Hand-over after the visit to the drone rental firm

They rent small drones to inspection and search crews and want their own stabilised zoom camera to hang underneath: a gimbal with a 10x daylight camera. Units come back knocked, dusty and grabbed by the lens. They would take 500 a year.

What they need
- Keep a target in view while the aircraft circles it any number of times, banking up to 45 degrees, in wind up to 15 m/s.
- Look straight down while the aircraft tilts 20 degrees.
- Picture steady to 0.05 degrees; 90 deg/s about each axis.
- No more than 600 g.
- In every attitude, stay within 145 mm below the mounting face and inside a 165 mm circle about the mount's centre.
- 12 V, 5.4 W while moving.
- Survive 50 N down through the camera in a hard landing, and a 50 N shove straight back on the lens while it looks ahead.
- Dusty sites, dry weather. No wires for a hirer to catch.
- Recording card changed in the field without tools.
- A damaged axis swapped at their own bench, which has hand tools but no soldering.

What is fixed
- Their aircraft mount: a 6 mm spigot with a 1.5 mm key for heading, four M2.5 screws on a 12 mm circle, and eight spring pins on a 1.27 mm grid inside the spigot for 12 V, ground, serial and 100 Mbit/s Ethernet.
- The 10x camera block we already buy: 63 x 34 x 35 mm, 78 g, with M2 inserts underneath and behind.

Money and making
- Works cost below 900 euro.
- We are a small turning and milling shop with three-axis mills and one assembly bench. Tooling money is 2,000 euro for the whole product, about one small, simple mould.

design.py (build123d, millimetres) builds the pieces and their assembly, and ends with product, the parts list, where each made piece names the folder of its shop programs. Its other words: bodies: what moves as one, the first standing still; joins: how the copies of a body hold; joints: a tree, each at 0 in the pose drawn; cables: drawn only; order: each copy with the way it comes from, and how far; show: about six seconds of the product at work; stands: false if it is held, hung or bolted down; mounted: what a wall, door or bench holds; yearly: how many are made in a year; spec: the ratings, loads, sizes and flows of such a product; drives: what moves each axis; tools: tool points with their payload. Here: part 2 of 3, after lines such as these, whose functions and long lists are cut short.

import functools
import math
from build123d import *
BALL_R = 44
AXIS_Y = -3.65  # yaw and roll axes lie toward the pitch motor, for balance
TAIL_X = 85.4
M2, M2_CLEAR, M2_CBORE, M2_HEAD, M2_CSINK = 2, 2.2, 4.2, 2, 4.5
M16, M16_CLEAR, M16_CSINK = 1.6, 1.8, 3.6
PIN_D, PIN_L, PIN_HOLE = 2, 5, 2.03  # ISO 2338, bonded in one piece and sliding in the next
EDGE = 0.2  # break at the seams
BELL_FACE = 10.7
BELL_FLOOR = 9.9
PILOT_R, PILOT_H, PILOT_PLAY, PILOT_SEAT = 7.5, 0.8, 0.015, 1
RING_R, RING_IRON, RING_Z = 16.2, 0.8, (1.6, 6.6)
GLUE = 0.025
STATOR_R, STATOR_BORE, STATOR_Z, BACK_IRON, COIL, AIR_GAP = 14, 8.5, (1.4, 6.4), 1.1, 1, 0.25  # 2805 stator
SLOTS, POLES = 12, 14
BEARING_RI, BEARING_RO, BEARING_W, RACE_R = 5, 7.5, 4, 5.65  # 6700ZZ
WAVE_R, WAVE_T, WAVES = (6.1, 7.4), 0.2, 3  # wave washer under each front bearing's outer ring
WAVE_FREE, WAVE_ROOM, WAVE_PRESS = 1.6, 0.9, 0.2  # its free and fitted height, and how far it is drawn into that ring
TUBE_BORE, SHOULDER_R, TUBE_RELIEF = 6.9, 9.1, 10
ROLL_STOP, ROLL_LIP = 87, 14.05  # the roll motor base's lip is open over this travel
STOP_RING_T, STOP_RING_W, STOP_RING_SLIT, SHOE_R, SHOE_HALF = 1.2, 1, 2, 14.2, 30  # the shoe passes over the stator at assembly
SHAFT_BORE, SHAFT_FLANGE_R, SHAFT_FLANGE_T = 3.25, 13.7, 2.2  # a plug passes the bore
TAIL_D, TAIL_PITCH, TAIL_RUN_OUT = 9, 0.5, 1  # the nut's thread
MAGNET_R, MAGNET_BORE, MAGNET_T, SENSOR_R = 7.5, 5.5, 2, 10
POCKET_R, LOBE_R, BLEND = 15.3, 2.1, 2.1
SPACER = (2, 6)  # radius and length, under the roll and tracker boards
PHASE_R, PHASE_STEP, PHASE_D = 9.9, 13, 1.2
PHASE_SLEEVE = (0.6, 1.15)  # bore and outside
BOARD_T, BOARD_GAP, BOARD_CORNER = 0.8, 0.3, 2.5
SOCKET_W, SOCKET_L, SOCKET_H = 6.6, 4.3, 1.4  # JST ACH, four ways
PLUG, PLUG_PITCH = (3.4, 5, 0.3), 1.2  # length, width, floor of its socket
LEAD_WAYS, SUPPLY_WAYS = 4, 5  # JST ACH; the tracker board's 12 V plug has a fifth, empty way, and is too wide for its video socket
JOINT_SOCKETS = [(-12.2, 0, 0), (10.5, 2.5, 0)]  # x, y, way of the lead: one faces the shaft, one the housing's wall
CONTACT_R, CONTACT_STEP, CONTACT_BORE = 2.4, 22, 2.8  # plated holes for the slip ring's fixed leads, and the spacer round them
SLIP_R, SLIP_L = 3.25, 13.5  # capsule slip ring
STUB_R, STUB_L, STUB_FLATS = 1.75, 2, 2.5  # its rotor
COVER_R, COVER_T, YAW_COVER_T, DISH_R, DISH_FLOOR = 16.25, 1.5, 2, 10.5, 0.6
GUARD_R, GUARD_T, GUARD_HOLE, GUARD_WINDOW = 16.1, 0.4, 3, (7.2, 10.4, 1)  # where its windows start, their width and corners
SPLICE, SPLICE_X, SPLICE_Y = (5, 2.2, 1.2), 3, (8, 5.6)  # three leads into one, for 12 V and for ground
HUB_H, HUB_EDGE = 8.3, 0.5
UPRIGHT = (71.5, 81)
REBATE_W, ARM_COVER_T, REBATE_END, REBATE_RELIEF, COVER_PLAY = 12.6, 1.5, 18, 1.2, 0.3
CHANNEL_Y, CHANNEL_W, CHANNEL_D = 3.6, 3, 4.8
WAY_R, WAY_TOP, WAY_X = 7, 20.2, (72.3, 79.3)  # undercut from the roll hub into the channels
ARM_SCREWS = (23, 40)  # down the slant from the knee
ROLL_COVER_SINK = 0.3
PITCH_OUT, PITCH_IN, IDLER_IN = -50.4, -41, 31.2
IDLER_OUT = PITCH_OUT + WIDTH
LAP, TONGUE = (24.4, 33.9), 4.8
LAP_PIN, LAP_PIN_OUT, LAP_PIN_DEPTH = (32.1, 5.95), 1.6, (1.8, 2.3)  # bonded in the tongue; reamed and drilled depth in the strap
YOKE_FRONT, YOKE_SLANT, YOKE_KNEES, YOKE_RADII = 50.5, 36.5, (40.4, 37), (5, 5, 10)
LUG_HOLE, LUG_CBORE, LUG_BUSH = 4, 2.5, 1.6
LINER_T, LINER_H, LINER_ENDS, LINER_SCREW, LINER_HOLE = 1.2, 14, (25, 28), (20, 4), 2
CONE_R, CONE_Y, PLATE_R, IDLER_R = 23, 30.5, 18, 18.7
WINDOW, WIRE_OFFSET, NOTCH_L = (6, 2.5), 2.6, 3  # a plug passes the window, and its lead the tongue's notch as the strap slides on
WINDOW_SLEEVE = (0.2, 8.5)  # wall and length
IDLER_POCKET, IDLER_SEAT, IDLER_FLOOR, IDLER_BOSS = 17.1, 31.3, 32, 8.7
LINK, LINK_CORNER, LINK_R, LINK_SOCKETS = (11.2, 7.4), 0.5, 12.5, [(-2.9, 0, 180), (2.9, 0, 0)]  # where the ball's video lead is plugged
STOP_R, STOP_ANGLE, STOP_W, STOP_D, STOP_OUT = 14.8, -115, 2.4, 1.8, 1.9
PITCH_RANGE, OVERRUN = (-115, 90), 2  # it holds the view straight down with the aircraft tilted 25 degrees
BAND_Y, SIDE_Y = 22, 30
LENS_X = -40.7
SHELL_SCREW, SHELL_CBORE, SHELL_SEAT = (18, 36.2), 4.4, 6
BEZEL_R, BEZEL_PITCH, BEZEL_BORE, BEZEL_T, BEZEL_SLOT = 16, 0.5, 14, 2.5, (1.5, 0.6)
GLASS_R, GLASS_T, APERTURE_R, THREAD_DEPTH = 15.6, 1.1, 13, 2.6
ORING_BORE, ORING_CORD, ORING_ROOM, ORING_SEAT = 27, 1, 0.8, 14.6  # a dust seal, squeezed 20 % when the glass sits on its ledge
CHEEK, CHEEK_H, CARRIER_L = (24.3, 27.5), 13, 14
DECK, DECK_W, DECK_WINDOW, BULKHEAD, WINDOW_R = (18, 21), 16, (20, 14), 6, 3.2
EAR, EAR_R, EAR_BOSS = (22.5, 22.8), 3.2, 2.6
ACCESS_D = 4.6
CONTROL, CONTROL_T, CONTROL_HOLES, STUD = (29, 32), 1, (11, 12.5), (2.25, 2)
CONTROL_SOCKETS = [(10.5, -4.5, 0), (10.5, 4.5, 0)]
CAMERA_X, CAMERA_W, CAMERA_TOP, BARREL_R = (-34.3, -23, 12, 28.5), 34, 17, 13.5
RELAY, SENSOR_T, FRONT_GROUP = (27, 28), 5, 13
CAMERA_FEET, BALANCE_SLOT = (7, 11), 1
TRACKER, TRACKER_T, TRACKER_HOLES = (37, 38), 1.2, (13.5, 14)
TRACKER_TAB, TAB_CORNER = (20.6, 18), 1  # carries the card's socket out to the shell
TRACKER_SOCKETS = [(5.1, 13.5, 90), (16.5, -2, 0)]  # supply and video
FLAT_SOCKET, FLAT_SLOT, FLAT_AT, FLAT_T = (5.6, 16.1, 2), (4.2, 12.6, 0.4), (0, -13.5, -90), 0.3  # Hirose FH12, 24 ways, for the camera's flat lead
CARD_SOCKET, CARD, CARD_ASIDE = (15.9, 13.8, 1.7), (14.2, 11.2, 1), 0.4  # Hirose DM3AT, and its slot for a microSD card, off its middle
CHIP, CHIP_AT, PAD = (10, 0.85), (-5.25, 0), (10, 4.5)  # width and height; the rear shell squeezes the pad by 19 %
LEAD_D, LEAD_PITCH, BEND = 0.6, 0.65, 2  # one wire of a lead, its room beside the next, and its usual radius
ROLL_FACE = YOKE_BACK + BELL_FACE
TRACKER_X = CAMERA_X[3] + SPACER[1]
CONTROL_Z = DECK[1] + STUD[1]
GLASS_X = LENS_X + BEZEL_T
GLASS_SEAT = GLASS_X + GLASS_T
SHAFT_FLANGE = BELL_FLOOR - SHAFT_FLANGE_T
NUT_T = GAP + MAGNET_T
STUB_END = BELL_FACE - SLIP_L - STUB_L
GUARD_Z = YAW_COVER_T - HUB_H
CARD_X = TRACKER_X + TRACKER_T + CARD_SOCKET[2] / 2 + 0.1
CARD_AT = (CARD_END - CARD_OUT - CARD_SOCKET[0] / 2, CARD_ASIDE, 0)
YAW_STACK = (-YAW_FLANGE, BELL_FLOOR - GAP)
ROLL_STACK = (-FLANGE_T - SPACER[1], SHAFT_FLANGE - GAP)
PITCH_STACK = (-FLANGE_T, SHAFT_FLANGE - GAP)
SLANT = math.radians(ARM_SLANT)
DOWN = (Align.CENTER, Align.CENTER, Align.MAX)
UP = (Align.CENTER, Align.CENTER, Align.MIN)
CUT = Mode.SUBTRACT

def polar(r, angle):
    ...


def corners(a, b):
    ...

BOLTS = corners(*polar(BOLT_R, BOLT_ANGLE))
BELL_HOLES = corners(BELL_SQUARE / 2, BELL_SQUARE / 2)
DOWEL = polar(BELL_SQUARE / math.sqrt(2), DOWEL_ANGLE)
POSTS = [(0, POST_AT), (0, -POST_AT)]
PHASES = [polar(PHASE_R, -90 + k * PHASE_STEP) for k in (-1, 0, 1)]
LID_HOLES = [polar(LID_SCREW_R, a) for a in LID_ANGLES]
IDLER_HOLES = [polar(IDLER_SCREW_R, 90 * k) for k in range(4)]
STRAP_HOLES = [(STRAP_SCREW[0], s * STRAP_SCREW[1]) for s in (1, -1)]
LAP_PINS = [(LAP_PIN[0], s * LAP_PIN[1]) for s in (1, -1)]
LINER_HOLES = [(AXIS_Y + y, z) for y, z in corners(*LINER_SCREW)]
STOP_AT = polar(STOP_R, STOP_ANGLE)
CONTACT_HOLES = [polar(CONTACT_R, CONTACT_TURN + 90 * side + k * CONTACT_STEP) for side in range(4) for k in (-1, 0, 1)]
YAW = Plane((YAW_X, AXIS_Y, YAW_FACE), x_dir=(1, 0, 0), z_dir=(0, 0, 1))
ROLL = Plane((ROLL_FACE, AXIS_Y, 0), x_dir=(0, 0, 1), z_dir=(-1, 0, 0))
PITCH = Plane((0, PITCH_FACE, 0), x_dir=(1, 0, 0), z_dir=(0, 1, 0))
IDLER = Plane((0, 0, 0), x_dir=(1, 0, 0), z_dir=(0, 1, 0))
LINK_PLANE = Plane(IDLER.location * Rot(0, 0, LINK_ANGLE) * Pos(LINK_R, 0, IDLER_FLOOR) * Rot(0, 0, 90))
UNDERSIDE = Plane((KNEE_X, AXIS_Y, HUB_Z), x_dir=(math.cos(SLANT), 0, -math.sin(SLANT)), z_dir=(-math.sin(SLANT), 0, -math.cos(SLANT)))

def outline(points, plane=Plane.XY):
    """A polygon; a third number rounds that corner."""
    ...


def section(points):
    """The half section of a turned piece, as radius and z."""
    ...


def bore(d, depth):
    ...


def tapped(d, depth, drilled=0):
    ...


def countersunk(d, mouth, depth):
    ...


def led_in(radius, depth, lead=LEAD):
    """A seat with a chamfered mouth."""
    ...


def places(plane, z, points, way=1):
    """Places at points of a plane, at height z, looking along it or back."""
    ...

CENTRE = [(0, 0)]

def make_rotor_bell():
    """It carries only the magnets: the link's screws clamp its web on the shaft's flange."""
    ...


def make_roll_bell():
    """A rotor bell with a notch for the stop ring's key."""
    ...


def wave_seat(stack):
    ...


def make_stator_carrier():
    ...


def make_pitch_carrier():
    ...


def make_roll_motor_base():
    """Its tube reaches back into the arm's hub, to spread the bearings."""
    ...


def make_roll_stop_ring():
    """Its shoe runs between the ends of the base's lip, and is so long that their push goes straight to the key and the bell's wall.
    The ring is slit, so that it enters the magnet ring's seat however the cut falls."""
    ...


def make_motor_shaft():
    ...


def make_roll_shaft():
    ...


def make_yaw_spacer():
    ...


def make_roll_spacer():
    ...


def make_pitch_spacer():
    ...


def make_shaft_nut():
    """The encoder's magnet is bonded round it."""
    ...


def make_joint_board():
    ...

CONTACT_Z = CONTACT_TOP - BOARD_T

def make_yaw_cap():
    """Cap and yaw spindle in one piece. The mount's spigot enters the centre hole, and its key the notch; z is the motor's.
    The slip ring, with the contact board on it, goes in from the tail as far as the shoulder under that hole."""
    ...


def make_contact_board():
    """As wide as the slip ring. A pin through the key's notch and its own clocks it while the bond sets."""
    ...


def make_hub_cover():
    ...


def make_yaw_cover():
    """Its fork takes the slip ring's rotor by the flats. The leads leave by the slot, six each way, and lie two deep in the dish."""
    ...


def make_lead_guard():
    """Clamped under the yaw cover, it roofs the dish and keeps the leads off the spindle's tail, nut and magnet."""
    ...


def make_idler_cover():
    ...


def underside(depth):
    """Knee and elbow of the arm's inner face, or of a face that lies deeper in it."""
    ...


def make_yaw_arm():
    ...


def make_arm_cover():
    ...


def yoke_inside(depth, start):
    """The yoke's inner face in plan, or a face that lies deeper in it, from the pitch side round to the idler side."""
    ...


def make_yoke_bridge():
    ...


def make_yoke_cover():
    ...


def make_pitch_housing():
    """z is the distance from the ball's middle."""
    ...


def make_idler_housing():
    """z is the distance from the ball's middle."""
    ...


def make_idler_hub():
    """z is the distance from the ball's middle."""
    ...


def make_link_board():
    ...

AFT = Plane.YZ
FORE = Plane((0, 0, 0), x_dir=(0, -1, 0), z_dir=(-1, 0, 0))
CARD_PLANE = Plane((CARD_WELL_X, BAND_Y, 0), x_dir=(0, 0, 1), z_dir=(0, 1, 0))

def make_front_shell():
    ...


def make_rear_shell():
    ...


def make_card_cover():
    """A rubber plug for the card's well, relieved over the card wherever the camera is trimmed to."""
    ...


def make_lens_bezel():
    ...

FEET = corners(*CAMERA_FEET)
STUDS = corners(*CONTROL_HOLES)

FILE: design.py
def make_camera_carrier():
    (y, z), r = EAR, EAR_R
    quarter = [(y - r, DECK[1]), (y - r, z + r, r - 0.2), (y + r, z + r, r - 0.2), (y + r, DECK[1], BLEND), (CHEEK[1], DECK[0], BLEND)]
    half = quarter + [(p[0], -p[1], *p[2:]) for p in quarter[::-1]]
    with BuildPart() as carrier:
        extrude(outline(half + [(-p[0], *p[1:]) for p in half[::-1]], AFT), BULKHEAD, dir=(1, 0, 0))
        Box(2 * CARRIER_L, 2 * CHEEK[1], 2 * CHEEK_H)
        Box(2 * CARRIER_L, 2 * DECK_W, 2 * DECK[1])
        with BuildSketch(AFT):
            RectangleRounded(2 * CHEEK[0], 2 * DECK[0], WINDOW_R)
        extrude(amount=CARRIER_L, both=True, mode=CUT)
        with Locations(*places(Plane.XY, DECK[1], STUDS)):
            Cylinder(*STUD, align=UP)
        with Locations(*places(Plane.XY, CONTROL_Z, STUDS)):
            tapped(M2, CONTROL_Z - DECK[0])
        with Locations(*places(AFT, BULKHEAD, corners(*EAR))):
            bore(M2_CLEAR, BULKHEAD)
        with Locations(*places(IDLER, CHEEK[1], CENTRE), *places(IDLER, -CHEEK[1], CENTRE, -1)):
            led_in(PILOT_R, CHEEK[1])
        with Locations(*places(IDLER, CHEEK[1], [DOWEL])):
            bore(PIN_HOLE, 2 * CHEEK[1])
        with Locations(*places(IDLER, CHEEK[1], BELL_HOLES)):  # the driver passes the idler's cheek to reach the motor's screws
            bore(ACCESS_D, CHEEK[1])
            bore(M2_CLEAR, 2 * CHEEK[1])
        with Locations(*places(IDLER, CHEEK[1], IDLER_HOLES)):
            tapped(M2, CHEEK[1] - CHEEK[0])
        with BuildSketch(Plane.XY.offset(-DECK[1])):  # the camera slides in these to trim the pitch axis's balance
            with Locations(*FEET):
                SlotCenterToCenter(BALANCE_SLOT, M2_CLEAR)
        extrude(amount=DECK[1] - DECK[0], mode=CUT)
        with BuildSketch():
            RectangleRounded(*DECK_WINDOW, WINDOW_R)
        extrude(amount=DECK[1], both=True, mode=CUT)
    return carrier.part


def square_board(size, thick, holes):
    with BuildPart() as board:
        with BuildSketch():
            RectangleRounded(*size, BOARD_CORNER)
            with Locations(*corners(*holes)):
                Circle(M2_CLEAR / 2, mode=CUT)
        extrude(amount=thick)
    return board.part


def make_control_board():
    return square_board(CONTROL, CONTROL_T, CONTROL_HOLES)


def make_tracker_board():
    with BuildPart() as board:
        add(square_board(TRACKER, TRACKER_T, TRACKER_HOLES))
        Box(*TRACKER_TAB, TRACKER_T, align=(Align.MIN, Align.CENTER, Align.MIN))
        fillet([e for e in board.edges().filter_by(Axis.Z) if abs(abs(e.center().Y) - TRACKER_TAB[1] / 2) < 0.01], TAB_CORNER)
    return board.part




def ring(inner, outer, z0, z1, edge=0.1):
    with BuildPart() as part:
        revolve(section([(inner + edge, z0), (outer - edge, z0), (outer, z0 + edge), (outer, z1 - edge), (outer - edge, z1), (inner + edge, z1), (inner, z1 - edge), (inner, z0 + edge)]), Axis.Z)
    return part.part


def make_stator_core():
    z0, z1 = STATOR_Z
    with BuildPart() as core:
        with BuildSketch(Plane.XY.offset(z0)):
            Circle(STATOR_R)
            Circle(STATOR_R - 0.9, mode=CUT)
            with PolarLocations(STATOR_R, SLOTS, 180 / SLOTS):
                Rectangle(3, 1.4, mode=CUT)
            with PolarLocations((STATOR_R + STATOR_BORE) / 2, SLOTS):
                Rectangle(STATOR_R - STATOR_BORE - 1, 1.8)
            Circle(STATOR_BORE + BACK_IRON)
            Circle(STATOR_BORE, mode=CUT)
        extrude(amount=z1 - z0)
    return core.part


def make_stator_winding():
    z0, z1 = STATOR_Z
    start, end = STATOR_BORE + BACK_IRON + 0.2, STATOR_R - 1.3
    with BuildPart() as winding:
        with BuildSketch(*[Plane((*polar(start, 360 * k / SLOTS), (z0 + z1) / 2), x_dir=(*polar(1, 360 * k / SLOTS + 90), 0), z_dir=(*polar(1, 360 * k / SLOTS), 0)) for k in range(SLOTS)]):
            RectangleRounded(1.8 + 2 * COIL, z1 - z0 + 2 * COIL, COIL)
            Rectangle(1.8, z1 - z0, mode=CUT)
        extrude(amount=end - start)
        add(ring(PHASE_R - 0.5, PHASE_R + 0.5, z0 - COIL - 0.2, z0 - COIL / 2))  # links between the coils
    return winding.part


def make_magnet_ring():
    z0, z1 = RING_Z
    with BuildPart() as rotor:
        with BuildSketch(Plane.XY.offset(z0)):
            Circle(RING_R)
            Circle(RING_R - RING_IRON, mode=CUT)
            with PolarLocations(STATOR_R + AIR_GAP, POLES):
                Rectangle(1.3, 5, align=(Align.MIN, Align.CENTER))
        extrude(amount=z1 - z0)
    return rotor.part


def make_bearing_inner():
    return ring(BEARING_RI, RACE_R, 0, BEARING_W, 0.12)


def make_bearing_outer():
    shield, w, c = TUBE_BORE - 0.1, BEARING_W, 0.12
    with BuildPart() as outer:
        revolve(section([(RACE_R, 0.3), (shield, 0.3), (shield, 0), (BEARING_RO - c, 0), (BEARING_RO, c), (BEARING_RO, w - c), (BEARING_RO - c, w), (shield, w), (shield, w - 0.3), (RACE_R, w - 0.3)]), Axis.Z)
    return outer.part


def make_wave_washer():
    """Its lower crests stand on z = 0."""
    rise = (WAVE_ROOM + WAVE_PRESS - WAVE_T) / 2
    rims = [Edge.make_spline([(*polar(r, a), rise + polar(rise, WAVES * a)[0]) for a in range(0, 360, 10)], periodic=True) for r in WAVE_R]
    with BuildPart() as washer:
        extrude(Face.make_surface_from_curves(*rims), WAVE_T, dir=(0, 0, 1))
    return washer.part


def make_slip_ring():
    """z is the yaw motor's."""
    top, end = BELL_FACE, BELL_FACE - SLIP_L
    with BuildPart() as body:
        revolve(section([(0, top), (SLIP_R - EDGE, top), (SLIP_R, top - EDGE), (SLIP_R, end), (STUB_R, end), (STUB_R, top - 1), (0, top - 1)]), Axis.Z)
    return body.part


def make_slip_ring_rotor():
    with BuildPart() as rotor:
        with Locations((0, 0, STUB_END)):
            Cylinder(STUB_R, STUB_L + SLIP_L - 1, align=UP)
        with Locations(*[(0, k * (STUB_FLATS + STUB_R) / 2, STUB_END) for k in (1, -1)]):
            Box(2 * STUB_R, STUB_R, STUB_L, align=UP, mode=CUT)
    return rotor.part


def make_screw(kind, d, length):
    """cap: ISO 4762; sunk: ISO 10642, or ISO 7046 in M1.6; pan: ISO 7045."""
    r, tip = d / 2, 0.12 * d
    head = {"cap": [(r, 0), (0.95 * d, 0), (0.95 * d, 0.9 * d), (0.87 * d, d), (0, d)], "pan": [(r, 0), (d, 0), (d, 0.35 * d), (0.62 * d, 0.8 * d), (0, 0.8 * d)]}
    head["sunk"] = [(r, r - 1.12 * d), (1.12 * d, 0), (0, 0)] if d >= M2 else [(r, -1), (1.5, -0.3), (1.5, 0), (0, 0)]
    top = head[kind][-1][1]
    with BuildPart() as screw:
        revolve(section([(0, -length), (r - tip, -length), (r, tip - length), *head[kind]]), Axis.Z)
        with BuildSketch(Plane.XY.offset(top)):
            if d >= M2:
                RegularPolygon(0.75 if kind == "cap" else 0.65, 6, major_radius=False)
            else:
                Rectangle(d, 0.4)
                Rectangle(0.4, d)
        extrude(amount=-(0.55 if kind == "cap" else 0.38) * d, mode=CUT)
    return screw.part


def make_pin():
    with BuildPart() as pin:
        Cylinder(PIN_D / 2, PIN_L, align=UP)
        chamfer(pin.edges().filter_by(GeomType.CIRCLE), 0.2)
    return pin.part


def make_socket(ways=LEAD_WAYS):
    """The lead leaves along x."""
    wider = (ways - LEAD_WAYS) * PLUG_PITCH
    with BuildPart() as socket:
        Box(SOCKET_L, SOCKET_W + wider, SOCKET_H, align=UP)
        with Locations((SOCKET_L / 2 - PLUG[0] / 2, 0, PLUG[2])):
            Box(PLUG[0], PLUG[1] + wider, SOCKET_H, align=UP, mode=CUT)
    return socket.part


def make_plug(ways=LEAD_WAYS):
    wider = (ways - LEAD_WAYS) * PLUG_PITCH
    with BuildPart() as plug:
        with Locations((SOCKET_L / 2 - PLUG[0] / 2, 0, PLUG[2])):
            Box(PLUG[0], PLUG[1] + wider, SOCKET_H - PLUG[2], align=UP)
    return plug.part


def slotted_socket(size, mouth, height, aside=0):
    """A socket for a flat lead or a card, which enters along x at that height."""
    with BuildPart() as socket:
        Box(*size, align=UP)
        with Locations((size[0] / 2, -aside, height)):
            Box(*mouth, align=(Align.MAX, Align.CENTER, Align.CENTER), mode=CUT)
    return socket.part


def make_window_sleeve():
    """Flattened to the window's shape; a plug still passes."""
    wall, length = WINDOW_SLEEVE
    with BuildPart() as sleeve:
        with BuildSketch(Plane.YZ):
            SlotOverall(*[size - 2 * GLUE for size in WINDOW])
            SlotOverall(*[size - 2 * (GLUE + wall) for size in WINDOW], mode=CUT)
        extrude(amount=-length)
    return sleeve.part


def make_splice():
    length, *size = SPLICE
    with BuildPart() as splice:
        with BuildSketch(Plane.YZ):
            SlotOverall(*size)
        extrude(amount=-length)
    return splice.part


def make_camera():
    lens, front, back, rear = CAMERA_X
    height = CAMERA_TOP + DECK[0]
    with BuildPart() as camera:
        with BuildSketch(AFT.offset(front)):  # zoom and focus groups
            with Locations((0, CAMERA_TOP - height / 2)):
                RectangleRounded(CAMERA_W, height, 3)
        extrude(amount=back - front)
        with BuildSketch(AFT.offset(back)):  # iris and relay group
            RectangleRounded(*RELAY, 5)
        extrude(amount=rear - back)
        with BuildSketch(AFT.offset(rear)):  # sensor and its board
            RectangleRounded(CAMERA_W - 1, 2 * CAMERA_TOP, 2)
        extrude(amount=-SENSOR_T)
        with Locations(FORE.offset(-lens).location):
            Cylinder(BARREL_R, front - lens, align=DOWN)
            countersunk(2 * BARREL_R - 5, 2 * BARREL_R - 2, 3)
        with Locations(FORE.offset(-lens - 2).location):
            bore(2 * BARREL_R - 3, FRONT_GROUP)
        with Locations(*places(Plane.XY, -DECK[0], FEET, -1), *places(AFT, rear, corners(*TRACKER_HOLES))):
            bore(M2, 5)
    return camera.part


def make_front_lens():
    with BuildPart() as lens:
        with BuildSketch(Plane.XZ):
            with BuildLine():
                Polyline((0, 1.5), (0, -FRONT_GROUP), (BARREL_R - 1.5, -FRONT_GROUP), (BARREL_R - 1.5, 0), (BARREL_R - 2.6, 0))
                TangentArc((0, 1.5), (BARREL_R - 2.6, 0), tangent=(1, 0))
            make_face()
        revolve(axis=Axis.Z)
    return lens.part


def make_window():
    with BuildPart() as glass:
        Cylinder(GLASS_R, GLASS_T, align=UP)
    return glass.part


def make_o_ring():
    with BuildPart() as seal:
        Torus((ORING_BORE + ORING_CORD) / 2, ORING_CORD / 2)
    return seal.part


def make_block(width, thick):
    with BuildPart() as block:
        Box(width, width, thick, align=UP)
    return block.part


# ---- Where things stand

LIFT = Pos(0, 0, BALL_R)
MOTORS = [YAW, ROLL, PITCH]
STACKS = [YAW_STACK, ROLL_STACK, PITCH_STACK]
PITCH_SIDE = Plane((0, 0, 0), x_dir=(1, 0, 0), z_dir=(0, -1, 0))
CHIP_TOP = TRACKER_X + TRACKER_T + CHIP[1]
SPLICE_Z = GUARD_Z - SPLICE[2] / 2


def at(plane, z=0.0, points=CENTRE, way=1):
    return [LIFT * place for place in places(plane, z, points, way)]


def in_motors(z=0.0, points=CENTRE, way=1):
    return [place for motor in MOTORS for place in at(motor, z, points, way)]


def from_boards(z=0.0, points=CENTRE, way=1):
    """Places in each motor, with z counted from the face that its board lies on."""
    return [place for motor, (rear, _) in zip(MOTORS, STACKS) for place in at(motor, rear + z, points, way)]


def sockets_on(board, z, spots, way=1):
    return [board * Pos(x, y, z) * Rot(0, 0, turn) * Rot(0 if way > 0 else 180, 0, 0) for x, y, turn in spots]


JOINT_BOARDS, TRACKER_PLACE = from_boards(way=-1), at(AFT, TRACKER_X)[0]
SUPPLY_PLACE, VIDEO_PLACE = sockets_on(TRACKER_PLACE, 0, TRACKER_SOCKETS, -1)
SOCKETS = [s for board in JOINT_BOARDS for s in sockets_on(board, BOARD_T, JOINT_SOCKETS)] + sockets_on(at(Plane.XY, CONTROL_Z)[0], CONTROL_T, CONTROL_SOCKETS) + [VIDEO_PLACE] + sockets_on(at(LINK_PLANE)[0], BOARD_T, LINK_SOCKETS)
BEARINGS = [place for motor, (rear, front) in zip(MOTORS, STACKS) for z in (rear, front - BEARING_W) for place in at(motor, z)] + at(IDLER, IDLER_SEAT)

if __name__ == "__main__":
    bell, joint_board = make_rotor_bell(), make_joint_board()
    core, winding, magnet_ring, encoder_magnet = make_stator_core(), make_stator_winding(), make_magnet_ring(), ring(MAGNET_BORE, MAGNET_R, 0, MAGNET_T, 0.15)
    inner, outer, washer, nut, pin, splice = make_bearing_inner(), make_bearing_outer(), make_wave_washer(), make_shaft_nut(), make_pin(), make_splice()
    socket, plug, spacer, window_sleeve = make_socket(), make_plug(), ring(M2_CLEAR / 2, SPACER[0], 0, SPACER[1], 0.05), make_window_sleeve()
    short_sleeve, long_sleeve, phase_sleeve = (ring(PHASE_SLEEVE[0] / 2, PHASE_SLEEVE[1] / 2, rear, 0, 0.05) for rear, _ in STACKS)
    cap3, cap5, cap6, cap10 = (make_screw("cap", M2, n) for n in (3, 5, 6, 10))
    sunk5, sunk6, sunk8, sunk18 = (make_screw("sunk", M2, n) for n in (5, 6, 8, 18))
    pan3, pan10, small3, small4 = make_screw("pan", M16, 3), make_screw("pan", M16, 10), make_screw("sunk", M16, 3), make_screw("sunk", M16, 4)
    roll_cover = ROLL_FACE - TAIL_X + ROLL_COVER_SINK
    head = M2_HEAD + 0.1
    assembly = Compound(children=[
        at(YAW)[0] * make_yaw_cap(),  # Yaw cap-1
        at(YAW, CONTACT_Z)[0] * make_contact_board(),  # Contact board-1
        at(YAW)[0] * ring(CONTACT_BORE, SLIP_R, BELL_FACE, CONTACT_Z, 0.05),  # Contact spacer-1
        at(YAW)[0] * make_slip_ring(),  # Slip ring-1
        at(YAW)[0] * make_slip_ring_rotor(),  # Slip ring rotor-1
        LIFT * make_yaw_arm(),  # Yaw arm-1
        LIFT * make_arm_cover(),  # Arm cover-1
        at(YAW, -HUB_H, way=-1)[0] * make_yaw_cover(),  # Yaw cover-1
        at(YAW, GUARD_Z)[0] * make_lead_guard(),  # Lead guard-1
        *[p * splice for p in at(YAW, SPLICE_Z, [(SPLICE_X, y) for y in SPLICE_Y])],  # Lead splice
        at(ROLL, roll_cover, way=-1)[0] * make_hub_cover(),  # Hub cover-1
        at(YAW)[0] * make_stator_carrier(),  # Stator carrier-1
        at(ROLL)[0] * make_roll_motor_base(),  # Roll motor base-1
        at(PITCH)[0] * make_pitch_carrier(),  # Pitch carrier-1
        *[p * bell for p in at(YAW) + at(PITCH)],  # Rotor bell
        at(ROLL)[0] * make_roll_bell(),  # Roll bell-1
        at(ROLL)[0] * make_roll_shaft(),  # Roll shaft-1
        at(PITCH)[0] * make_motor_shaft(),  # Motor shaft-1
        *[p * core for p in in_motors()],  # Stator core
        *[p * winding for p in in_motors()],  # Stator winding
        *[p * magnet_ring for p in in_motors()],  # Rotor magnet ring
        at(ROLL, RING_Z[0] - STOP_RING_T)[0] * make_roll_stop_ring(),  # Roll stop ring-1
        *[p * short_sleeve for p in at(YAW, 0, PHASES)],  # Yaw winding sleeve
        *[p * phase_sleeve for p in at(PITCH, 0, PHASES)],  # Winding sleeve
        *[p * long_sleeve for p in at(ROLL, 0, PHASES)],  # Roll winding sleeve
        *[p * inner for p in BEARINGS],  # Bearing inner ring
        *[p * outer for p in BEARINGS],  # Bearing outer ring
        *[p * washer for motor, stack in zip(MOTORS, STACKS) for p in at(motor, wave_seat(stack))],  # Wave washer
        at(YAW, YAW_STACK[0] + BEARING_W)[0] * make_yaw_spacer(),  # Yaw spacer-1
        at(ROLL, ROLL_STACK[0] + BEARING_W)[0] * make_roll_spacer(),  # Roll spacer-1
        at(PITCH, PITCH_STACK[0] + BEARING_W)[0] * make_pitch_spacer(),  # Pitch spacer-1
        *[p * nut for p in from_boards(way=-1)],  # Shaft nut
        *[p * encoder_magnet for p in from_boards(-NUT_T)],  # Encoder magnet
        *[p * joint_board for p in JOINT_BOARDS],  # Joint board
        *[p * socket for p in SOCKETS],  # Board socket
        *[p * plug for p in SOCKETS],  # Lead plug
        SUPPLY_PLACE * make_socket(SUPPLY_WAYS),  # Supply socket-1
        SUPPLY_PLACE * make_plug(SUPPLY_WAYS),  # Supply plug-1
        *[p * pin for p in in_motors(SHAFT_FLANGE + 0.2, [DOWEL]) + at(IDLER, SIDE_Y - PIN_L - 0.1, [DOWEL])],  # Dowel
        LIFT * make_yoke_bridge(),  # Yoke bridge-1

        *[p * pin for side, y in ((PITCH_SIDE, -PITCH_IN), (IDLER, IDLER_IN)) for p in at(side, y + TONGUE + LAP_PIN_OUT - PIN_L, LAP_PINS)],  # Lap dowel
        at(ROLL, BELL_FACE + PILOT_SEAT)[0] * ring(SHAFT_BORE, LUG_HOLE - GLUE, 0, LUG_BUSH, EDGE),  # Lug bush-1
        *[p * window_sleeve for side, y in ((PITCH_SIDE, -PITCH_IN), (IDLER, IDLER_IN)) for p in at(side, y + WIRE_OFFSET, [(LAP[0], 0)])],  # Window sleeve
        LIFT * make_yoke_cover(),  # Yoke cover-1
        at(PITCH_SIDE)[0] * make_pitch_housing(),  # Pitch housing-1
        at(IDLER)[0] * make_idler_housing(),  # Idler housing-1
        at(LINK_PLANE)[0] * make_link_board(),  # Link board-1
        at(IDLER, IDLER_OUT)[0] * make_idler_cover(),  # Idler cover-1
        at(IDLER)[0] * make_idler_hub(),  # Idler hub-1
        at(IDLER, CONE_Y - STOP_OUT, [STOP_AT])[0] * pin,  # Stop pin-1
        LIFT * make_front_shell(),  # Front shell-1
        LIFT * make_rear_shell(),  # Rear shell-1
        at(CARD_PLANE)[0] * make_card_cover(),  # Card cover-1
        at(FORE, -GLASS_X)[0] * make_lens_bezel(),  # Lens bezel-1
        at(AFT, GLASS_X)[0] * make_window(),  # Window-1
        at(AFT, GLASS_SEAT + ORING_ROOM / 2)[0] * make_o_ring(),  # Window seal-1
        LIFT * make_camera_carrier(),  # Camera carrier-1
        LIFT * make_camera(),  # Zoom camera-1
        at(FORE, -CAMERA_X[0] - 2)[0] * make_front_lens(),  # Zoom camera lens-1
        at(Plane.XY, CONTROL_Z)[0] * make_control_board(),  # Control board-1
        TRACKER_PLACE * make_tracker_board(),  # Tracker board-1
        sockets_on(TRACKER_PLACE, 0, [FLAT_AT], -1)[0] * slotted_socket(FLAT_SOCKET, FLAT_SLOT, FLAT_SOCKET[2] / 2),  # Camera socket-1
        sockets_on(TRACKER_PLACE, TRACKER_T, [CARD_AT])[0] * slotted_socket(CARD_SOCKET, CARD, CARD_X - TRACKER_X - TRACKER_T, CARD_ASIDE),  # Card socket-1
        at(AFT, TRACKER_X + TRACKER_T, [CHIP_AT])[0] * make_block(*CHIP),  # Video processor-1
        at(AFT, CHIP_TOP, [CHIP_AT])[0] * make_block(*PAD),  # Thermal pad-1
        *[p * spacer for p in at(AFT, CAMERA_X[3], corners(*TRACKER_HOLES)) + at(ROLL, ROLL_STACK[0], POSTS)],  # Spacer
        *[p * cap3 for p in at(YAW, BELL_FLOOR, BELL_HOLES, -1)],  # Cap screw
        *[p * sunk8 for p in at(YAW, -HUB_H, BOLTS, -1)],  # Yaw motor screw
        *[p * sunk18 for p in at(ROLL, roll_cover, BOLTS, -1)],  # Roll motor screw
        *[p * cap10 for p in at(PITCH_SIDE, -PITCH_OUT - head, BOLTS)],  # Pitch motor screw
        *[p * cap6 for p in at(ROLL, ROLL_FACE - YOKE_FRONT - LUG_CBORE, BELL_HOLES) + at(IDLER, -CHEEK[0], BELL_HOLES)],  # Bell screw
        *[p * pan3 for p in at(YAW, YAW_STACK[0] - BOARD_T, POSTS, -1) + at(PITCH, PITCH_STACK[0] - BOARD_T, POSTS, -1)],  # Joint board screw
        *[p * pan10 for p in at(ROLL, ROLL_STACK[0] - BOARD_T, POSTS, -1)],  # Roll board screw
        *[p * small4 for p in at(UNDERSIDE, 0, [(s, 0) for s in ARM_SCREWS])],  # Arm cover screw
        *[p * small3 for p in at(AFT, YOKE_FRONT - LINER_T, LINER_HOLES, -1)],  # Yoke cover screw
        *[p * cap6 for p in at(PITCH_SIDE, -PITCH_OUT - head, STRAP_HOLES) + at(IDLER, IDLER_OUT - head, STRAP_HOLES)],  # Strap screw
        *[p * sunk6 for p in at(IDLER, IDLER_OUT, LID_HOLES)],  # Idler cover screw
        *[p * sunk5 for p in at(IDLER, SIDE_Y, IDLER_HOLES)],  # Idler hub screw
        *[p * cap10 for p in at(AFT, SHELL_SEAT, corners(*SHELL_SCREW))],  # Shell screw
        *[p * cap10 for p in at(AFT, BULKHEAD, corners(*EAR))],  # Carrier screw
        *[p * cap6 for p in at(Plane.XY, -DECK[1], FEET, -1)],  # Camera screw
        *[p * cap5 for p in at(Plane.XY, CONTROL_Z + CONTROL_T, STUDS)],  # Control board screw
        *[p * cap10 for p in at(AFT, TRACKER_X + TRACKER_T, corners(*TRACKER_HOLES))],  # Tracker board screw
    ])


# ---- The product


def xyz(v):
    return [round(c, 3) for c in v]


def point(plane, x, y, z):
    return xyz(plane.from_local_coords((x, y, z)) + Vector(0, 0, BALL_R))


def way(plane, x, y, z):
    return xyz((plane.x_dir * x + plane.y_dir * y + plane.z_dir * z).normalized())


def copies(name, first, last=None):
    return [f"{name}-{k}" for k in range(first, (last or first) + 1)]


def made(folder, material="aluminium 6061-T6", finish="#1c1d1f anodised aluminium", **more):
    return {"folder": folder, "material": material, "finish": finish, **more}


def bought(name, material, finish, grams, **more):
    return {"bought": name, "material": material, "finish": finish, "grams": grams, **more}


def thread(male, d, pitch, start, end):
    return {"male": male, "d": d, "pitch": pitch, "from": list(start), "to": list(end)}


def screw(size):
    return {"bought": size, "finish": "blackened steel"}


def cover_screw(length):
    return bought(f"countersunk screw ISO 7046 M1.6x{length}, cross recess", "steel", "blackened steel", 0.06, threads=[thread(True, M16, 0.35, (0, 0, -1), (0, 0, -length))])


def put(names, plane, sign, travel=25):
    return {"put": names, "from": way(plane, 0, 0, sign), "travel": travel}


def bearing(k):
    return [f"Bearing inner ring-{k}", f"Bearing outer ring-{k}"]


def tail_thread(stack):
    return [thread(True, TAIL_D, TAIL_PITCH, (0, 0, stack[0] - NUT_T), (0, 0, stack[0]))]


# What differs between the yaw, roll and pitch motors
MOUNTS = ["Stator carrier-1", "Roll motor base-1", "Pitch carrier-1"]
SHAFTS = ["Yaw cap-1", "Roll shaft-1", "Motor shaft-1"]
RACE_SPACERS = ["Yaw spacer-1", "Roll spacer-1", "Pitch spacer-1"]
BELLS = ["Rotor bell-1", "Roll bell-1", "Rotor bell-2"]
SLEEVES = [copies(name, 1, 3) for name in ("Yaw winding sleeve", "Roll winding sleeve", "Winding sleeve")]
BOARD_SCREWS = [copies("Joint board screw", 1, 2), copies("Roll board screw", 1, 2), copies("Joint board screw", 3, 4)]


def stator_side(k):
    return [MOUNTS[k - 1], f"Stator core-{k}", f"Stator winding-{k}", f"Wave washer-{k}", f"Joint board-{k}", *SLEEVES[k - 1], *BOARD_SCREWS[k - 1], *(c for n in ("Bearing outer ring", "Board socket", "Lead plug") for c in copies(n, 2 * k - 1, 2 * k))]


def rotor_side(k):
    return [SHAFTS[k - 1], BELLS[k - 1], RACE_SPACERS[k - 1]] + [f"{n}-{k}" for n in ("Rotor magnet ring", "Shaft nut", "Encoder magnet", "Dowel")] + copies("Bearing inner ring", 2 * k - 1, 2 * k)


def motor_joins(k):
    """Retaining compound in the seats, and thread locker in the nut. The front outer ring's is a slow grade: it sets after the nut
    is tight and the wave washer has pushed that ring up to its balls, and then holds the preload against thrust and tilt."""
    mount, shaft, bell, nut = MOUNTS[k - 1], SHAFTS[k - 1], BELLS[k - 1], f"Shaft nut-{k}"
    pairs = [(f"Stator core-{k}", mount), (f"Rotor magnet ring-{k}", bell), (bell, shaft), (f"Dowel-{k}", shaft), (nut, shaft), (f"Encoder magnet-{k}", nut)] + [(f"Bearing outer ring-{n}", mount) for n in (2 * k - 1, 2 * k)]
    return [[*pair, "glue"] for pair in pairs]


def motor_steps(name, k):
    m = MOTORS[k - 1]
    if m is YAW:
        rotor = [{"put": ["Yaw cap-1"]}, put(["@inlet"], m, -1), put(["Dowel-1"], m, -1), put(["Rotor bell-1"], m, -1), put(copies("Cap screw", 1, 4), m, -1)]
    else:
        rotor = [{"put": [SHAFTS[k - 1]]}, put([f"Dowel-{k}"], m, 1), put([BELLS[k - 1]], m, 1)]
    return [
        {"group": f"{name} rotor", "steps": [*rotor, put([f"Rotor magnet ring-{k}"], m, -1), *[put(["Roll stop ring-1"], m, -1)] * (m is ROLL)]},
        {"group": f"{name} board", "steps": [{"put": [f"Joint board-{k}"]}, put(copies("Board socket", 2 * k - 1, 2 * k), m, -1)]},
        {"group": f"{name} motor", "steps": [
            {"put": [MOUNTS[k - 1]]}, put([f"Stator core-{k}", f"Stator winding-{k}"], m, 1), put([f"Wave washer-{k}"], m, 1), put(bearing(2 * k), m, 1), put([f"@{name} rotor"], m, 1, 30),
            put([RACE_SPACERS[k - 1]], m, -1), put(bearing(2 * k - 1), m, -1), put([f"Shaft nut-{k}"], m, -1), put([f"Encoder magnet-{k}"], m, -1),
            put(SLEEVES[k - 1], m, -1), *[put(copies("Spacer", 5, 6), m, -1)] * (m is ROLL), put([f"@{name} board"], m, -1), put(BOARD_SCREWS[k - 1], m, -1)]},
    ]


SOCKET_BOARDS = [board for board in ("Joint board-1", "Joint board-2", "Joint board-3", "Control board-1") for _ in range(2)] + ["Tracker board-1", "Link board-1", "Link board-1"]
XY = Plane.XY
PLUG_H = (PLUG[2] + SOCKET_H) / 2  # where a lead leaves its plug, above the board
SHAFT_MOUTH, WALL_MOUTH = ((x + SOCKET_L / 2, -y) for x, y, _ in JOINT_SOCKETS)  # the plugs' mouths, in the motor's x and y


def level(stack):
    """The z at which a lead leaves a joint board's plug."""
    return stack[0] - BOARD_T - PLUG_H


def over(stack):
    """The z at which a lead crosses the encoder's magnet."""
    return stack[0] - NUT_T - LEAD_D


def run(body, plane, *points):
    """Points of a lead as (x, y, z, dx, dy, dz) in a plane."""
    return [[body, point(plane, *p[:3]), way(plane, *p[3:])] for p in points]


def back(points):
    return [[body, place, [-c for c in heading]] for body, place, heading in points[::-1]]


def jog(start, end):
    """An S-bend of two arcs between two points at which the lead runs along x."""
    step = Vector(end) - Vector(start)
    ahead = Vector(math.copysign(1, step.X), 0, 0)
    middle = 2 * step.normalized().dot(ahead) * step.normalized() - ahead
    return [(*start, *ahead), (*(Vector(start) + step / 2), *middle), (*end, *ahead)]


def out_of_shaft(stack, side):
    """From the shaft's tail, turning toward +x or -x."""
    z = over(stack)
    return [(side * LEAD_D, 0, z + BEND, 0, 0, -1), (side * (LEAD_D + BEND), 0, z, side, 0, 0)]


def shaft_to_plug(stack):
    return out_of_shaft(stack, -1) + jog((0.5 - MAGNET_R, 0, over(stack)), (*SHAFT_MOUTH, level(stack)))


LAYERS = [GUARD_Z - LEAD_PITCH * k for k in (0.5, 1.5)]  # the z of the leads in the yaw cover's dish
FORK_MOUTH = 1.5 * LEAD_PITCH + STUB_END - LAYERS[0]
PLUG_RISE = 3.2  # the run in which a lead climbs from the dish to the yaw board's plug


def out_of_fork(side, layer, row):
    """Down from the slip ring's rotor and through the fork's slot, toward +x or -x."""
    x, y = side * (1.5 - layer) * LEAD_PITCH, row * LEAD_PITCH
    r = STUB_END - LAYERS[layer]
    return [(x, y, STUB_END, 0, 0, -1), (x + side * (r - polar(r, 45)[0]), y, STUB_END - polar(r, 45)[1], side, 0, -1), (side * FORK_MOUTH, y, LAYERS[layer], side, 0, 0)]


def half_turn(side, start, end, z):
    """Round the fork, from y = start to y = end, beyond the mouth on that side."""
    r, toward = abs(end - start) / 2, math.copysign(1, end - start)
    return [(side * (FORK_MOUTH + polar(r, a)[1]), (start + end) / 2 - toward * polar(r, a)[0], z, side * polar(1, a)[0], toward * polar(1, a)[1], 0) for a in (45, 90, 135)]


def into_splice(layer, row):
    """The upper three leads are 12 V, the lower three ground."""
    y = SPLICE_Y[layer] - row * LEAD_PITCH
    return out_of_fork(1, layer, row) + half_turn(1, row * LEAD_PITCH, y, LAYERS[layer])[:2] + [(SPLICE_X, y, SPLICE_Z, -1, 0, 0)]


def up_to_plug(way):
    """Through the guard's window to the plug's ways 0 to 3."""
    y = (1.5 - way) * PLUG_PITCH
    return jog((SHAFT_MOUTH[0] + PLUG_RISE, y, LAYERS[0]), (SHAFT_MOUTH[0], y, level(YAW_STACK)))


def out_of_splice(way):
    """An S of two quarter turns, and on to the plug."""
    x, y, last = SPLICE_X - SPLICE[0], SPLICE_Y[way], up_to_plug(way)
    r = BEND + way * LEAD_D
    across = last[0][0] + r
    return [(x, y, SPLICE_Z, -1, 0, 0), (across, y - (x - across), SPLICE_Z, 0, -1, 0), (across, last[0][1] + r, SPLICE_Z, 0, -1, 0), *last]


def down_the_arm(y):
    """Along one channel, from the yaw hub's wall to the roll hub's, and through the undercut to behind the roll board."""
    (x0, z0), (x1, z1) = underside((ARM_COVER_T + CHANNEL_D) / 2)
    c, s = math.cos(SLANT), math.sin(SLANT)
    channel = [(x0 - 2, AXIS_Y + y, z0, 1, 0, 0), (x0 + 2 * c, AXIS_Y + y, z0 - 2 * s, c, 0, -s), (x1 - 3 * c, AXIS_Y + y, z1 + 3 * s, c, 0, -s), (x1, AXIS_Y + y, z1 - 3, 0, 0, -1)]
    inward = math.copysign(WALL_MOUTH[1], y)
    undercut = jog((WAY_TOP - 1, inward, ROLL_FACE - UPRIGHT[0] - CHANNEL_D + 1), (POCKET_R - 0.2, inward, level(ROLL_STACK)))
    return run("arm", YAW, (POCKET_R, 0.8 * y, level(YAW_STACK), 1, y / 15, 0)) + run("arm", XY, *channel) + run("arm", ROLL, *undercut)


def round_the_yoke(side):
    """Out of the roll shaft and along the groove, to the end of one tongue."""
    path = yoke_inside(2, LAP[0])[::side]
    (x0, y0), (x1, y1, _), (x2, y2, _) = path[:3]
    c, s = polar(1, YOKE_SLANT)
    start = [(x2 + BEND, AXIS_Y - side * LEAD_D, 0, -1, 0, 0), (x2, AXIS_Y - side * (LEAD_D + BEND), 0, 0, -side, 0)]
    return run("yoke", XY, *start, (x2, y2 + side * 3.2, 0, 0, -side, 0), (x2 - 3.2 * c, y2 - side * 3.2 * s, 0, -c, -side * s, 0), (x1 + 2 * c, y1 + side * 2 * s, 0, -c, -side * s, 0), (x1 - 2, y1, 0, -1, 0, 0), (x0, y0 - side * (WIRE_OFFSET - 2), 0, -1, 0, 0))


def lead(finish, *parts, d=LEAD_D):
    return {"d": d, "finish": finish, "through": [p for part in parts for p in part]}


PLUG_Z = CONTROL_Z + CONTROL_T + PLUG_H
CONTROL_X = CONTROL_SOCKETS[0][0] + SOCKET_L / 2
TRACKER_PLUG = TRACKER_X - PLUG_H
LINK_MOUTH, LINK_Z = LINK_SOCKETS[1][0] + SOCKET_L / 2, BOARD_T + PLUG_H
SUPPLY_MOUTH, VIDEO_MOUTH, VIDEO_Z = TRACKER_SOCKETS[0][1] + SOCKET_L / 2, TRACKER_SOCKETS[1][0] + SOCKET_L / 2, TRACKER_SOCKETS[1][1]
FLAT_X, FLAT_MOUTH = TRACKER_X - FLAT_SOCKET[2] / 2, FLAT_AT[1] - FLAT_SOCKET[0] / 2
CABLES = [
    # The slip ring's twelve fixed leads, straight up into the contact board
    *[lead(("red plastic", "white plastic", "black plastic", "white plastic")[k // 3], run("base", YAW, (*hole, CONTACT_Z, 0, 0, -1), (*hole, BELL_FACE, 0, 0, -1))) for k, hole in enumerate(CONTACT_HOLES)],
    # Its rotor's six supply leads through their splices, and its two serial leads, to the yaw board's plug
    *[lead(finish, run("arm", YAW, *into_splice(layer, row))) for layer, finish in enumerate(("red plastic", "black plastic")) for row in (-1, 0, 1)],
    *[lead(finish, run("arm", YAW, *out_of_splice(k))) for k, finish in enumerate(("red plastic", "black plastic"))],
    *[lead("white plastic", run("arm", YAW, *out_of_fork(-1, 0, row), *up_to_plug(3 - row))) for row in (1, 0)],
    # Supply and serial lines
    lead("red plastic", run("arm", YAW, (*WALL_MOUTH, level(YAW_STACK), 1, 0, 0)), down_the_arm(-CHANNEL_Y), run("arm", ROLL, (*WALL_MOUTH, level(ROLL_STACK), -1, 0, 0))),
    lead("red plastic", back(run("arm", ROLL, *shaft_to_plug(ROLL_STACK))), round_the_yoke(1), run("yoke", PITCH, (POCKET_R + 1, -1.8, level(PITCH_STACK), -1, -0.25, 0), (*WALL_MOUTH, level(PITCH_STACK), -1, 0, 0))),
    lead("red plastic", back(run("yoke", PITCH, *shaft_to_plug(PITCH_STACK))), run("ball", XY, (0, -CHEEK[0] - 0.5, 0, 0, 1, 0), (4.2, -20.5, 0, 1, 0, 0), (13, -20.5, 0, 1, 0, 0), (20, -20.5, 7, 0, 0, 1), (20, -20.5, 17, 0, 0, 1), (20, -13, PLUG_Z, 0, 1, 0), (19, -9, PLUG_Z, -0.5, 0.87, 0), (CONTROL_X, CONTROL_SOCKETS[0][1], PLUG_Z, -1, 0, 0))),
    lead("red plastic", run("ball", XY, (CONTROL_X, CONTROL_SOCKETS[1][1], PLUG_Z, 1, 0, 0), (22, 4.5, PLUG_Z - 1.5, 1, 0, -0.3), (31, 4.5, 20, 0.8, 0, -0.6), (TRACKER_PLUG, TRACKER_SOCKETS[0][0], SUPPLY_MOUTH, 0, 0, -1))),
    # The camera's flat lead
    lead("white plastic", run("ball", XY, (CAMERA_X[3] - 1, 0, -CAMERA_TOP, 0, 0, -1), ((CAMERA_X[3] - 1 + FLAT_X) / 2, 0, -CAMERA_TOP - 3, 1, 0, 0), (FLAT_X, 0, FLAT_MOUTH, 0, 0, 1)), d=FLAT_T),
    # Video and network: to the link board, and from there into the ball
    lead("black plastic",
         run("arm", YAW, *out_of_fork(-1, 1, 0), *half_turn(-1, 0, -SPLICE_Y[1], LAYERS[1]), *[(x, -SPLICE_Y[1], LAYERS[1], 1, 0, 0) for x in (-FORK_MOUTH, 1.5)]),
         run("arm", YAW, (GUARD_WINDOW[0] - 0.5, -0.7, SPLICE_Z, 0.6, 0.8, 0.1), (DISH_R, 2, GUARD_Z + LEAD_D, 1, 0.3, 0.3)), down_the_arm(CHANNEL_Y),
         run("arm", ROLL, (SENSOR_R, 2, over(ROLL_STACK), -1, -0.2, 0)), back(run("arm", ROLL, *out_of_shaft(ROLL_STACK, 1))), round_the_yoke(-1),
         run("yoke", IDLER, (IDLER_POCKET - 1, 0, IDLER_IN + WIRE_OFFSET, -1, 0, 0), *[(*polar(11, a), IDLER_FLOOR + LINK_Z, *polar(1, a + 90), 0) for a in (30, 60)]), run("yoke", LINK_PLANE, (-LINK_MOUTH, 0, LINK_Z, 1, 0, 0))),
    lead("black plastic",
         run("yoke", LINK_PLANE, (LINK_MOUTH, 0, LINK_Z, 1, 0, 0), (LINK_MOUTH + 2.5, 3, LINK_Z + 2, 0, 1, 0.8), (2.5, LINK_R - 3.5, 5.8, -0.6, 0.8, 0), (0, LINK_R, 2.5, 0, 0, -1)),
         run("ball", XY, (0, CHEEK[0] + 0.5, 0, 0, -1, 0), (4.2, 20.5, 0, 1, 0, 0), (CARRIER_L, 20.5, 0, 1, 0, 0), (TRACKER_PLUG - BEND, VIDEO_MOUTH + BEND, VIDEO_Z, 1, 0, 0), (TRACKER_PLUG, VIDEO_MOUTH, VIDEO_Z, 0, -1, 0))),
] + [lead("copper", run(body, m, (x, y, STATOR_Z[0] - COIL - 0.2, 0, 0, -1), (x, y, rear, 0, 0, -1)), d=0.5) for body, m, (rear, _) in zip(("arm", "arm", "yoke"), MOTORS, STACKS) for x, y in PHASES]

BEARING_NAME = "ball bearing 6700ZZ 10 x 15 x 4"
STATOR_NAME = "frameless gimbal motor stator 2805, bore 17, 12 slots, 11 ohm, 12 V, 0.03 N m"
SLIP_NAME = "capsule slip ring 6.5 x 13.5 with leads, 12 gold rings of 1 A, for 100 Mbit/s Ethernet"
CAMERA_NAME = "10x zoom camera block 4.9 to 49 mm, 1080p on two MIPI lanes, 12 V 1.5 W, with a 24-way flat lead and M2 brass inserts"
CAMERA_THREADS = [thread(False, M2, 0.4, (x, y, -DECK[0]), (x, y, 5 - DECK[0])) for x, y in FEET] + [thread(False, M2, 0.4, (CAMERA_X[3], y, z), (CAMERA_X[3] - 5, y, z)) for y, z in corners(*TRACKER_HOLES)]
LEAD_NAME, SUPPLY_NAME = (f"JST ACH connector, {ways} ways, keyed, 2 A" for ways in (LEAD_WAYS, SUPPLY_WAYS))

product = {
    "name": "Three-axis drone gimbal with 10x zoom camera",
    "yearly": 500,
    "pieces": {
        "Yaw cap": made("yaw_cap", "aluminium 7075-T6", threads=tail_thread(YAW_STACK)),
        "Yaw arm": made("yaw_arm", "aluminium 7075-T6"),
        "Arm cover": made("arm_cover", "aluminium 5052-H32"),
        "Yaw cover": made("yaw_cover"),
        "Lead guard": made("lead_guard", "aluminium 5052-H32"),
        "Hub cover": made("hub_cover"),
        "Stator carrier": made("stator_carrier"),
        "Pitch carrier": made("pitch_carrier"),
        "Roll motor base": made("roll_motor_base", "aluminium 7075-T6"),
        "Roll stop ring": made("roll_stop_ring", "stainless spring steel 301", "blackened steel"),
        "Rotor bell": made("rotor_bell", "aluminium 7075-T6"),
        "Roll bell": made("roll_bell", "aluminium 7075-T6"),
        "Roll shaft": made("roll_shaft", "aluminium 7075-T6", threads=tail_thread(ROLL_STACK)),
        "Motor shaft": made("motor_shaft", "aluminium 7075-T6", threads=tail_thread(PITCH_STACK)),
        "Yaw spacer": made("yaw_spacer", finish="aluminium"),
        "Roll spacer": made("roll_spacer", finish="aluminium"),
        "Pitch spacer": made("pitch_spacer", finish="aluminium"),
        "Shaft nut": made("shaft_nut", "brass C360", "brass", threads=[thread(False, TAIL_D, TAIL_PITCH, (0, 0, 0), (0, 0, NUT_T))]),
        "Yoke bridge": made("yoke_bridge", "aluminium 7075-T6"),
        "Yoke cover": made("yoke_cover", "aluminium 5052-H32"),
        "Pitch housing": made("pitch_housing"),
        "Idler housing": made("idler_housing"),
        "Idler cover": made("idler_cover"),
        "Idler hub": made("idler_hub", "aluminium 7075-T6"),
        "Front shell": made("front_shell", threads=[thread(False, 2 * BEZEL_R, BEZEL_PITCH, (LENS_X, 0, 0), (LENS_X + THREAD_DEPTH, 0, 0))]),
        "Rear shell": made("rear_shell"),
        "Card cover": made("card_cover", "silicone", "black rubber"),
        "Lens bezel": made("lens_bezel", threads=[thread(True, 2 * BEZEL_R, BEZEL_PITCH, (0, 0, 0), (0, 0, BEZEL_T))]),
        "Camera carrier": made("camera_carrier", finish="aluminium"),
        "Contact board": made("contact_board", "FR4", "green"),
        "Joint board": made("joint_board", "FR4", "green"),
        "Link board": made("link_board", "FR4", "green"),
        "Control board": made("control_board", "FR4", "green"),
        "Tracker board": made("tracker_board", "FR4", "green"),
        "Stator core": bought(STATOR_NAME, "laminated silicon steel", "steel", 7.6),
        "Stator winding": bought(STATOR_NAME, "copper", "copper", 4.2),
        "Rotor magnet ring": bought("frameless gimbal motor rotor ring 2805, 14 poles", "steel ring with neodymium magnets", "nickel", 6),
        "Bearing inner ring": bought(BEARING_NAME, "bearing steel", "bright steel", 0.65),
        "Bearing outer ring": bought(BEARING_NAME, "bearing steel", "bright steel", 1.25),
        "Wave washer": bought(f"wave spring washer for bearing 6700, 14.8 x 12.2 x 0.2, free height {WAVE_FREE}, 15 N at {WAVE_ROOM}", "spring steel", "bright steel", 0.09, flexible=True),
        "Encoder magnet": bought("encoder ring magnet 15 x 11 x 2, magnetised across, neodymium", "neodymium magnet", "nickel", 1.2),
        "Slip ring": bought(SLIP_NAME, "stainless steel, gold, epoxy", "bright steel", 1.1),
        "Slip ring rotor": bought(SLIP_NAME, "epoxy, gold", "black plastic", 0.4),
        "Contact spacer": bought("nylon tube 6.5 x 5.6, cut to 1.8", "nylon", "white plastic", 0.02),
        "Lead splice": bought("solder splice sleeve for three leads into one, 5 long, shrunk flat", "polyolefin, solder", "#3f6fb5 plastic", 0.03),
        "Board socket": bought(LEAD_NAME, "nylon", "ivory plastic", 0.06),
        "Lead plug": bought(LEAD_NAME, "nylon", "white plastic", 0.04),
        "Supply socket": bought(SUPPLY_NAME, "nylon", "ivory plastic", 0.07),
        "Supply plug": bought(SUPPLY_NAME, "nylon", "white plastic", 0.05),
        "Camera socket": bought("flat lead socket Hirose FH12-24S-0.5SH, 24 ways, with lock", "nylon", "ivory plastic", 0.3),
        "Card socket": bought("microSD card socket Hirose DM3AT, push-push", "stainless steel, nylon", "bright steel", 0.5),
        "Zoom camera": bought(CAMERA_NAME, "glass-filled polycarbonate, glass", "black plastic", 62, threads=CAMERA_THREADS),
        "Zoom camera lens": bought(CAMERA_NAME, "glass", "#16283c glass", 16),
        "Window": bought("coated optical window 31.2 x 1.1, chemically strengthened", "chemically strengthened glass", "clear", 2.1),
        "Window seal": {"bought": "ORING 27x1"},
        # Image processor, H.264 encoder for 1080p at 30 frames and 32 MB of memory are in its package.
        "Video processor": bought("video processor chip ESP32-P4NRW32X, QFN-104 10 x 10, 1 W", "epoxy", "black plastic", 0.25),
        "Thermal pad": bought("self-adhesive thermal gap pad 10 x 10 x 4.5, 3 W/mK", "filled acrylic rubber", "#7f9fc0 rubber", 1.1),
        "Spacer": bought("round spacer M2 x 6, bore 2.2, outside 4, nylon", "nylon", "white plastic", 0.06),
        "Lug bush": bought("cable bush 6.5 x 8 x 1.6, nylon", "nylon", "white plastic", 0.03),
        "Window sleeve": bought("polyolefin sleeving 4.7, wall 0.2, cut to 8.5", "polyolefin", "black plastic", 0.03),
        "Yaw winding sleeve": bought("PTFE sleeving 0.6 x 1.15, cut to 3.2", "PTFE", "white plastic", 0.01),
        "Winding sleeve": bought("PTFE sleeving 0.6 x 1.15, cut to 4.4", "PTFE", "white plastic", 0.01),
        "Roll winding sleeve": bought("PTFE sleeving 0.6 x 1.15, cut to 10.4", "PTFE", "white plastic", 0.02),
        **{name: {"bought": "ISO2338 2x5"} for name in ("Dowel", "Lap dowel", "Stop pin")},
        # Every screw and the bezel go in with medium thread locker.
        "Cap screw": screw("ISO4762 M2x3"),
        "Control board screw": screw("ISO4762 M2x5"),
        **{name: screw("ISO4762 M2x6") for name in ("Bell screw", "Strap screw", "Camera screw")},
        **{name: screw("ISO4762 M2x10") for name in ("Pitch motor screw", "Shell screw", "Carrier screw", "Tracker board screw")},
        "Idler hub screw": screw("ISO10642 M2x5"),
        "Idler cover screw": screw("ISO10642 M2x6"),
        "Yaw motor screw": screw("ISO10642 M2x8"),
        "Roll motor screw": screw("ISO10642 M2x18"),
        "Joint board screw": screw("ISO7045 M1.6x3"),
        "Roll board screw": screw("ISO7045 M1.6x10"),
        "Yoke cover screw": cover_screw(3),
        "Arm cover screw": cover_screw(4),
    },
    "bodies": {
        "base": ["Contact board-1", "Contact spacer-1", "Slip ring-1", *copies("Cap screw", 1, 4), *rotor_side(1)],
        "arm": ["Yaw arm-1", "Arm cover-1", "Yaw cover-1", "Lead guard-1", "Hub cover-1", "Slip ring rotor-1", *copies("Lead splice", 1, 2), *copies("Arm cover screw", 1, 2), *copies("Spacer", 5, 6), *copies("Yaw motor screw", 1, 4), *copies("Roll motor screw", 1, 4), *stator_side(1), *stator_side(2)],
        "yoke": [f"{n}-1" for n in ("Yoke bridge", "Lug bush", "Yoke cover", "Pitch housing", "Idler housing", "Idler cover", "Link board", "Stop pin", "Roll stop ring")]
        + [c for n in ("Lap dowel", "Bell screw", "Yoke cover screw", "Strap screw", "Pitch motor screw") for c in copies(n, 1, 4)]
        + ["Bearing outer ring-7", *copies("Window sleeve", 1, 2), *copies("Idler cover screw", 1, 3), *copies("Board socket", 10, 11), *copies("Lead plug", 10, 11), *rotor_side(2), *stator_side(3)],
        "ball": [f"{n}-1" for n in ("Camera carrier", "Front shell", "Rear shell", "Card cover", "Lens bezel", "Window", "Window seal", "Zoom camera", "Zoom camera lens", "Idler hub", "Control board", "Tracker board", "Supply socket", "Supply plug", "Camera socket", "Card socket", "Video processor", "Thermal pad")]
        + [c for n in ("Spacer", "Idler hub screw", "Shell screw", "Carrier screw", "Camera screw", "Control board screw", "Tracker board screw") for c in copies(n, 1, 4)]
        + ["Dowel-4", "Bearing inner ring-7", *copies("Bell screw", 5, 8), *copies("Board socket", 7, 9), *copies("Lead plug", 7, 9), *rotor_side(3)],
    },
    "joins": [j for k in (1, 2, 3) for j in motor_joins(k)]
    + [[f"Board socket-{k}", board, "solder"] for k, board in enumerate(SOCKET_BOARDS, 1)]
    + [[f"{n}-1", "Tracker board-1", "solder"] for n in ("Video processor", "Supply socket", "Camera socket", "Card socket")]
    + [[dowel, "Yoke bridge-1", "glue"] for dowel in copies("Lap dowel", 1, 4)]
    + [[splice, "Lead guard-1", "glue"] for splice in copies("Lead splice", 1, 2)]
    + [["Contact spacer-1", end, "glue"] for end in ("Slip ring-1", "Contact board-1")]
    + [["Lug bush-1", "Yoke bridge-1", "glue"], ["Window sleeve-1", "Pitch housing-1", "glue"], ["Window sleeve-2", "Idler housing-1", "glue"]]
    + [["Roll stop ring-1", "Roll bell-1", "glue"]]  # the bond only keeps it in; the key takes the stop's load
    + [["Bearing outer ring-7", "Idler housing-1", "glue"]]  # slow epoxy, which sets once the pitch housing is screwed on and the journal has centred the bearing
    + [["Slip ring-1", "Yaw cap-1", "glue"], ["Contact board-1", "Yaw cap-1", "glue"], ["Dowel-4", "Idler hub-1", "glue"], ["Stop pin-1", "Idler housing-1", "glue"], ["Link board-1", "Idler housing-1", "glue"], ["Thermal pad-1", "Video processor-1", "glue"], ["Card cover-1", "Rear shell-1", "press"]],
    "joints": [
        {"name": "yaw", "type": "hinge", "on": "base", "moves": "arm", "at": point(YAW, 0, 0, 0), "axis": [0, 0, 1]},
        {"name": "roll", "type": "hinge", "on": "arm", "moves": "yoke", "at": point(ROLL, 0, 0, 0), "axis": [1, 0, 0], "range": [OVERRUN - ROLL_STOP, ROLL_STOP - OVERRUN]},
        {"name": "pitch", "type": "hinge", "on": "yoke", "moves": "ball", "at": point(XY, 0, 0, 0), "axis": [0, 1, 0], "range": list(PITCH_RANGE)},
    ],
    # Direct drive: 0.06 N m/A, 0.5 A (2 W) all day and 0.85 A for seconds. Roll and pitch meet their stops 2 degrees past their ranges;
    # yaw turns without end on its slip ring, so that its encoder's one turn is all there is to know.
    "drives": [{"joint": joint, "by": [f"Stator core-{k}", f"Rotor magnet ring-{k}"], "rated": 0.03, "peak": 0.05, "speed": 90, "brake": False} for k, joint in enumerate(("yaw", "roll", "pitch"), 1)],
    "tools": [{"on": "Zoom camera-1", "at": point(XY, LENS_X, 0, 0), "payload_kg": 0}],  # the built-in camera is the whole payload
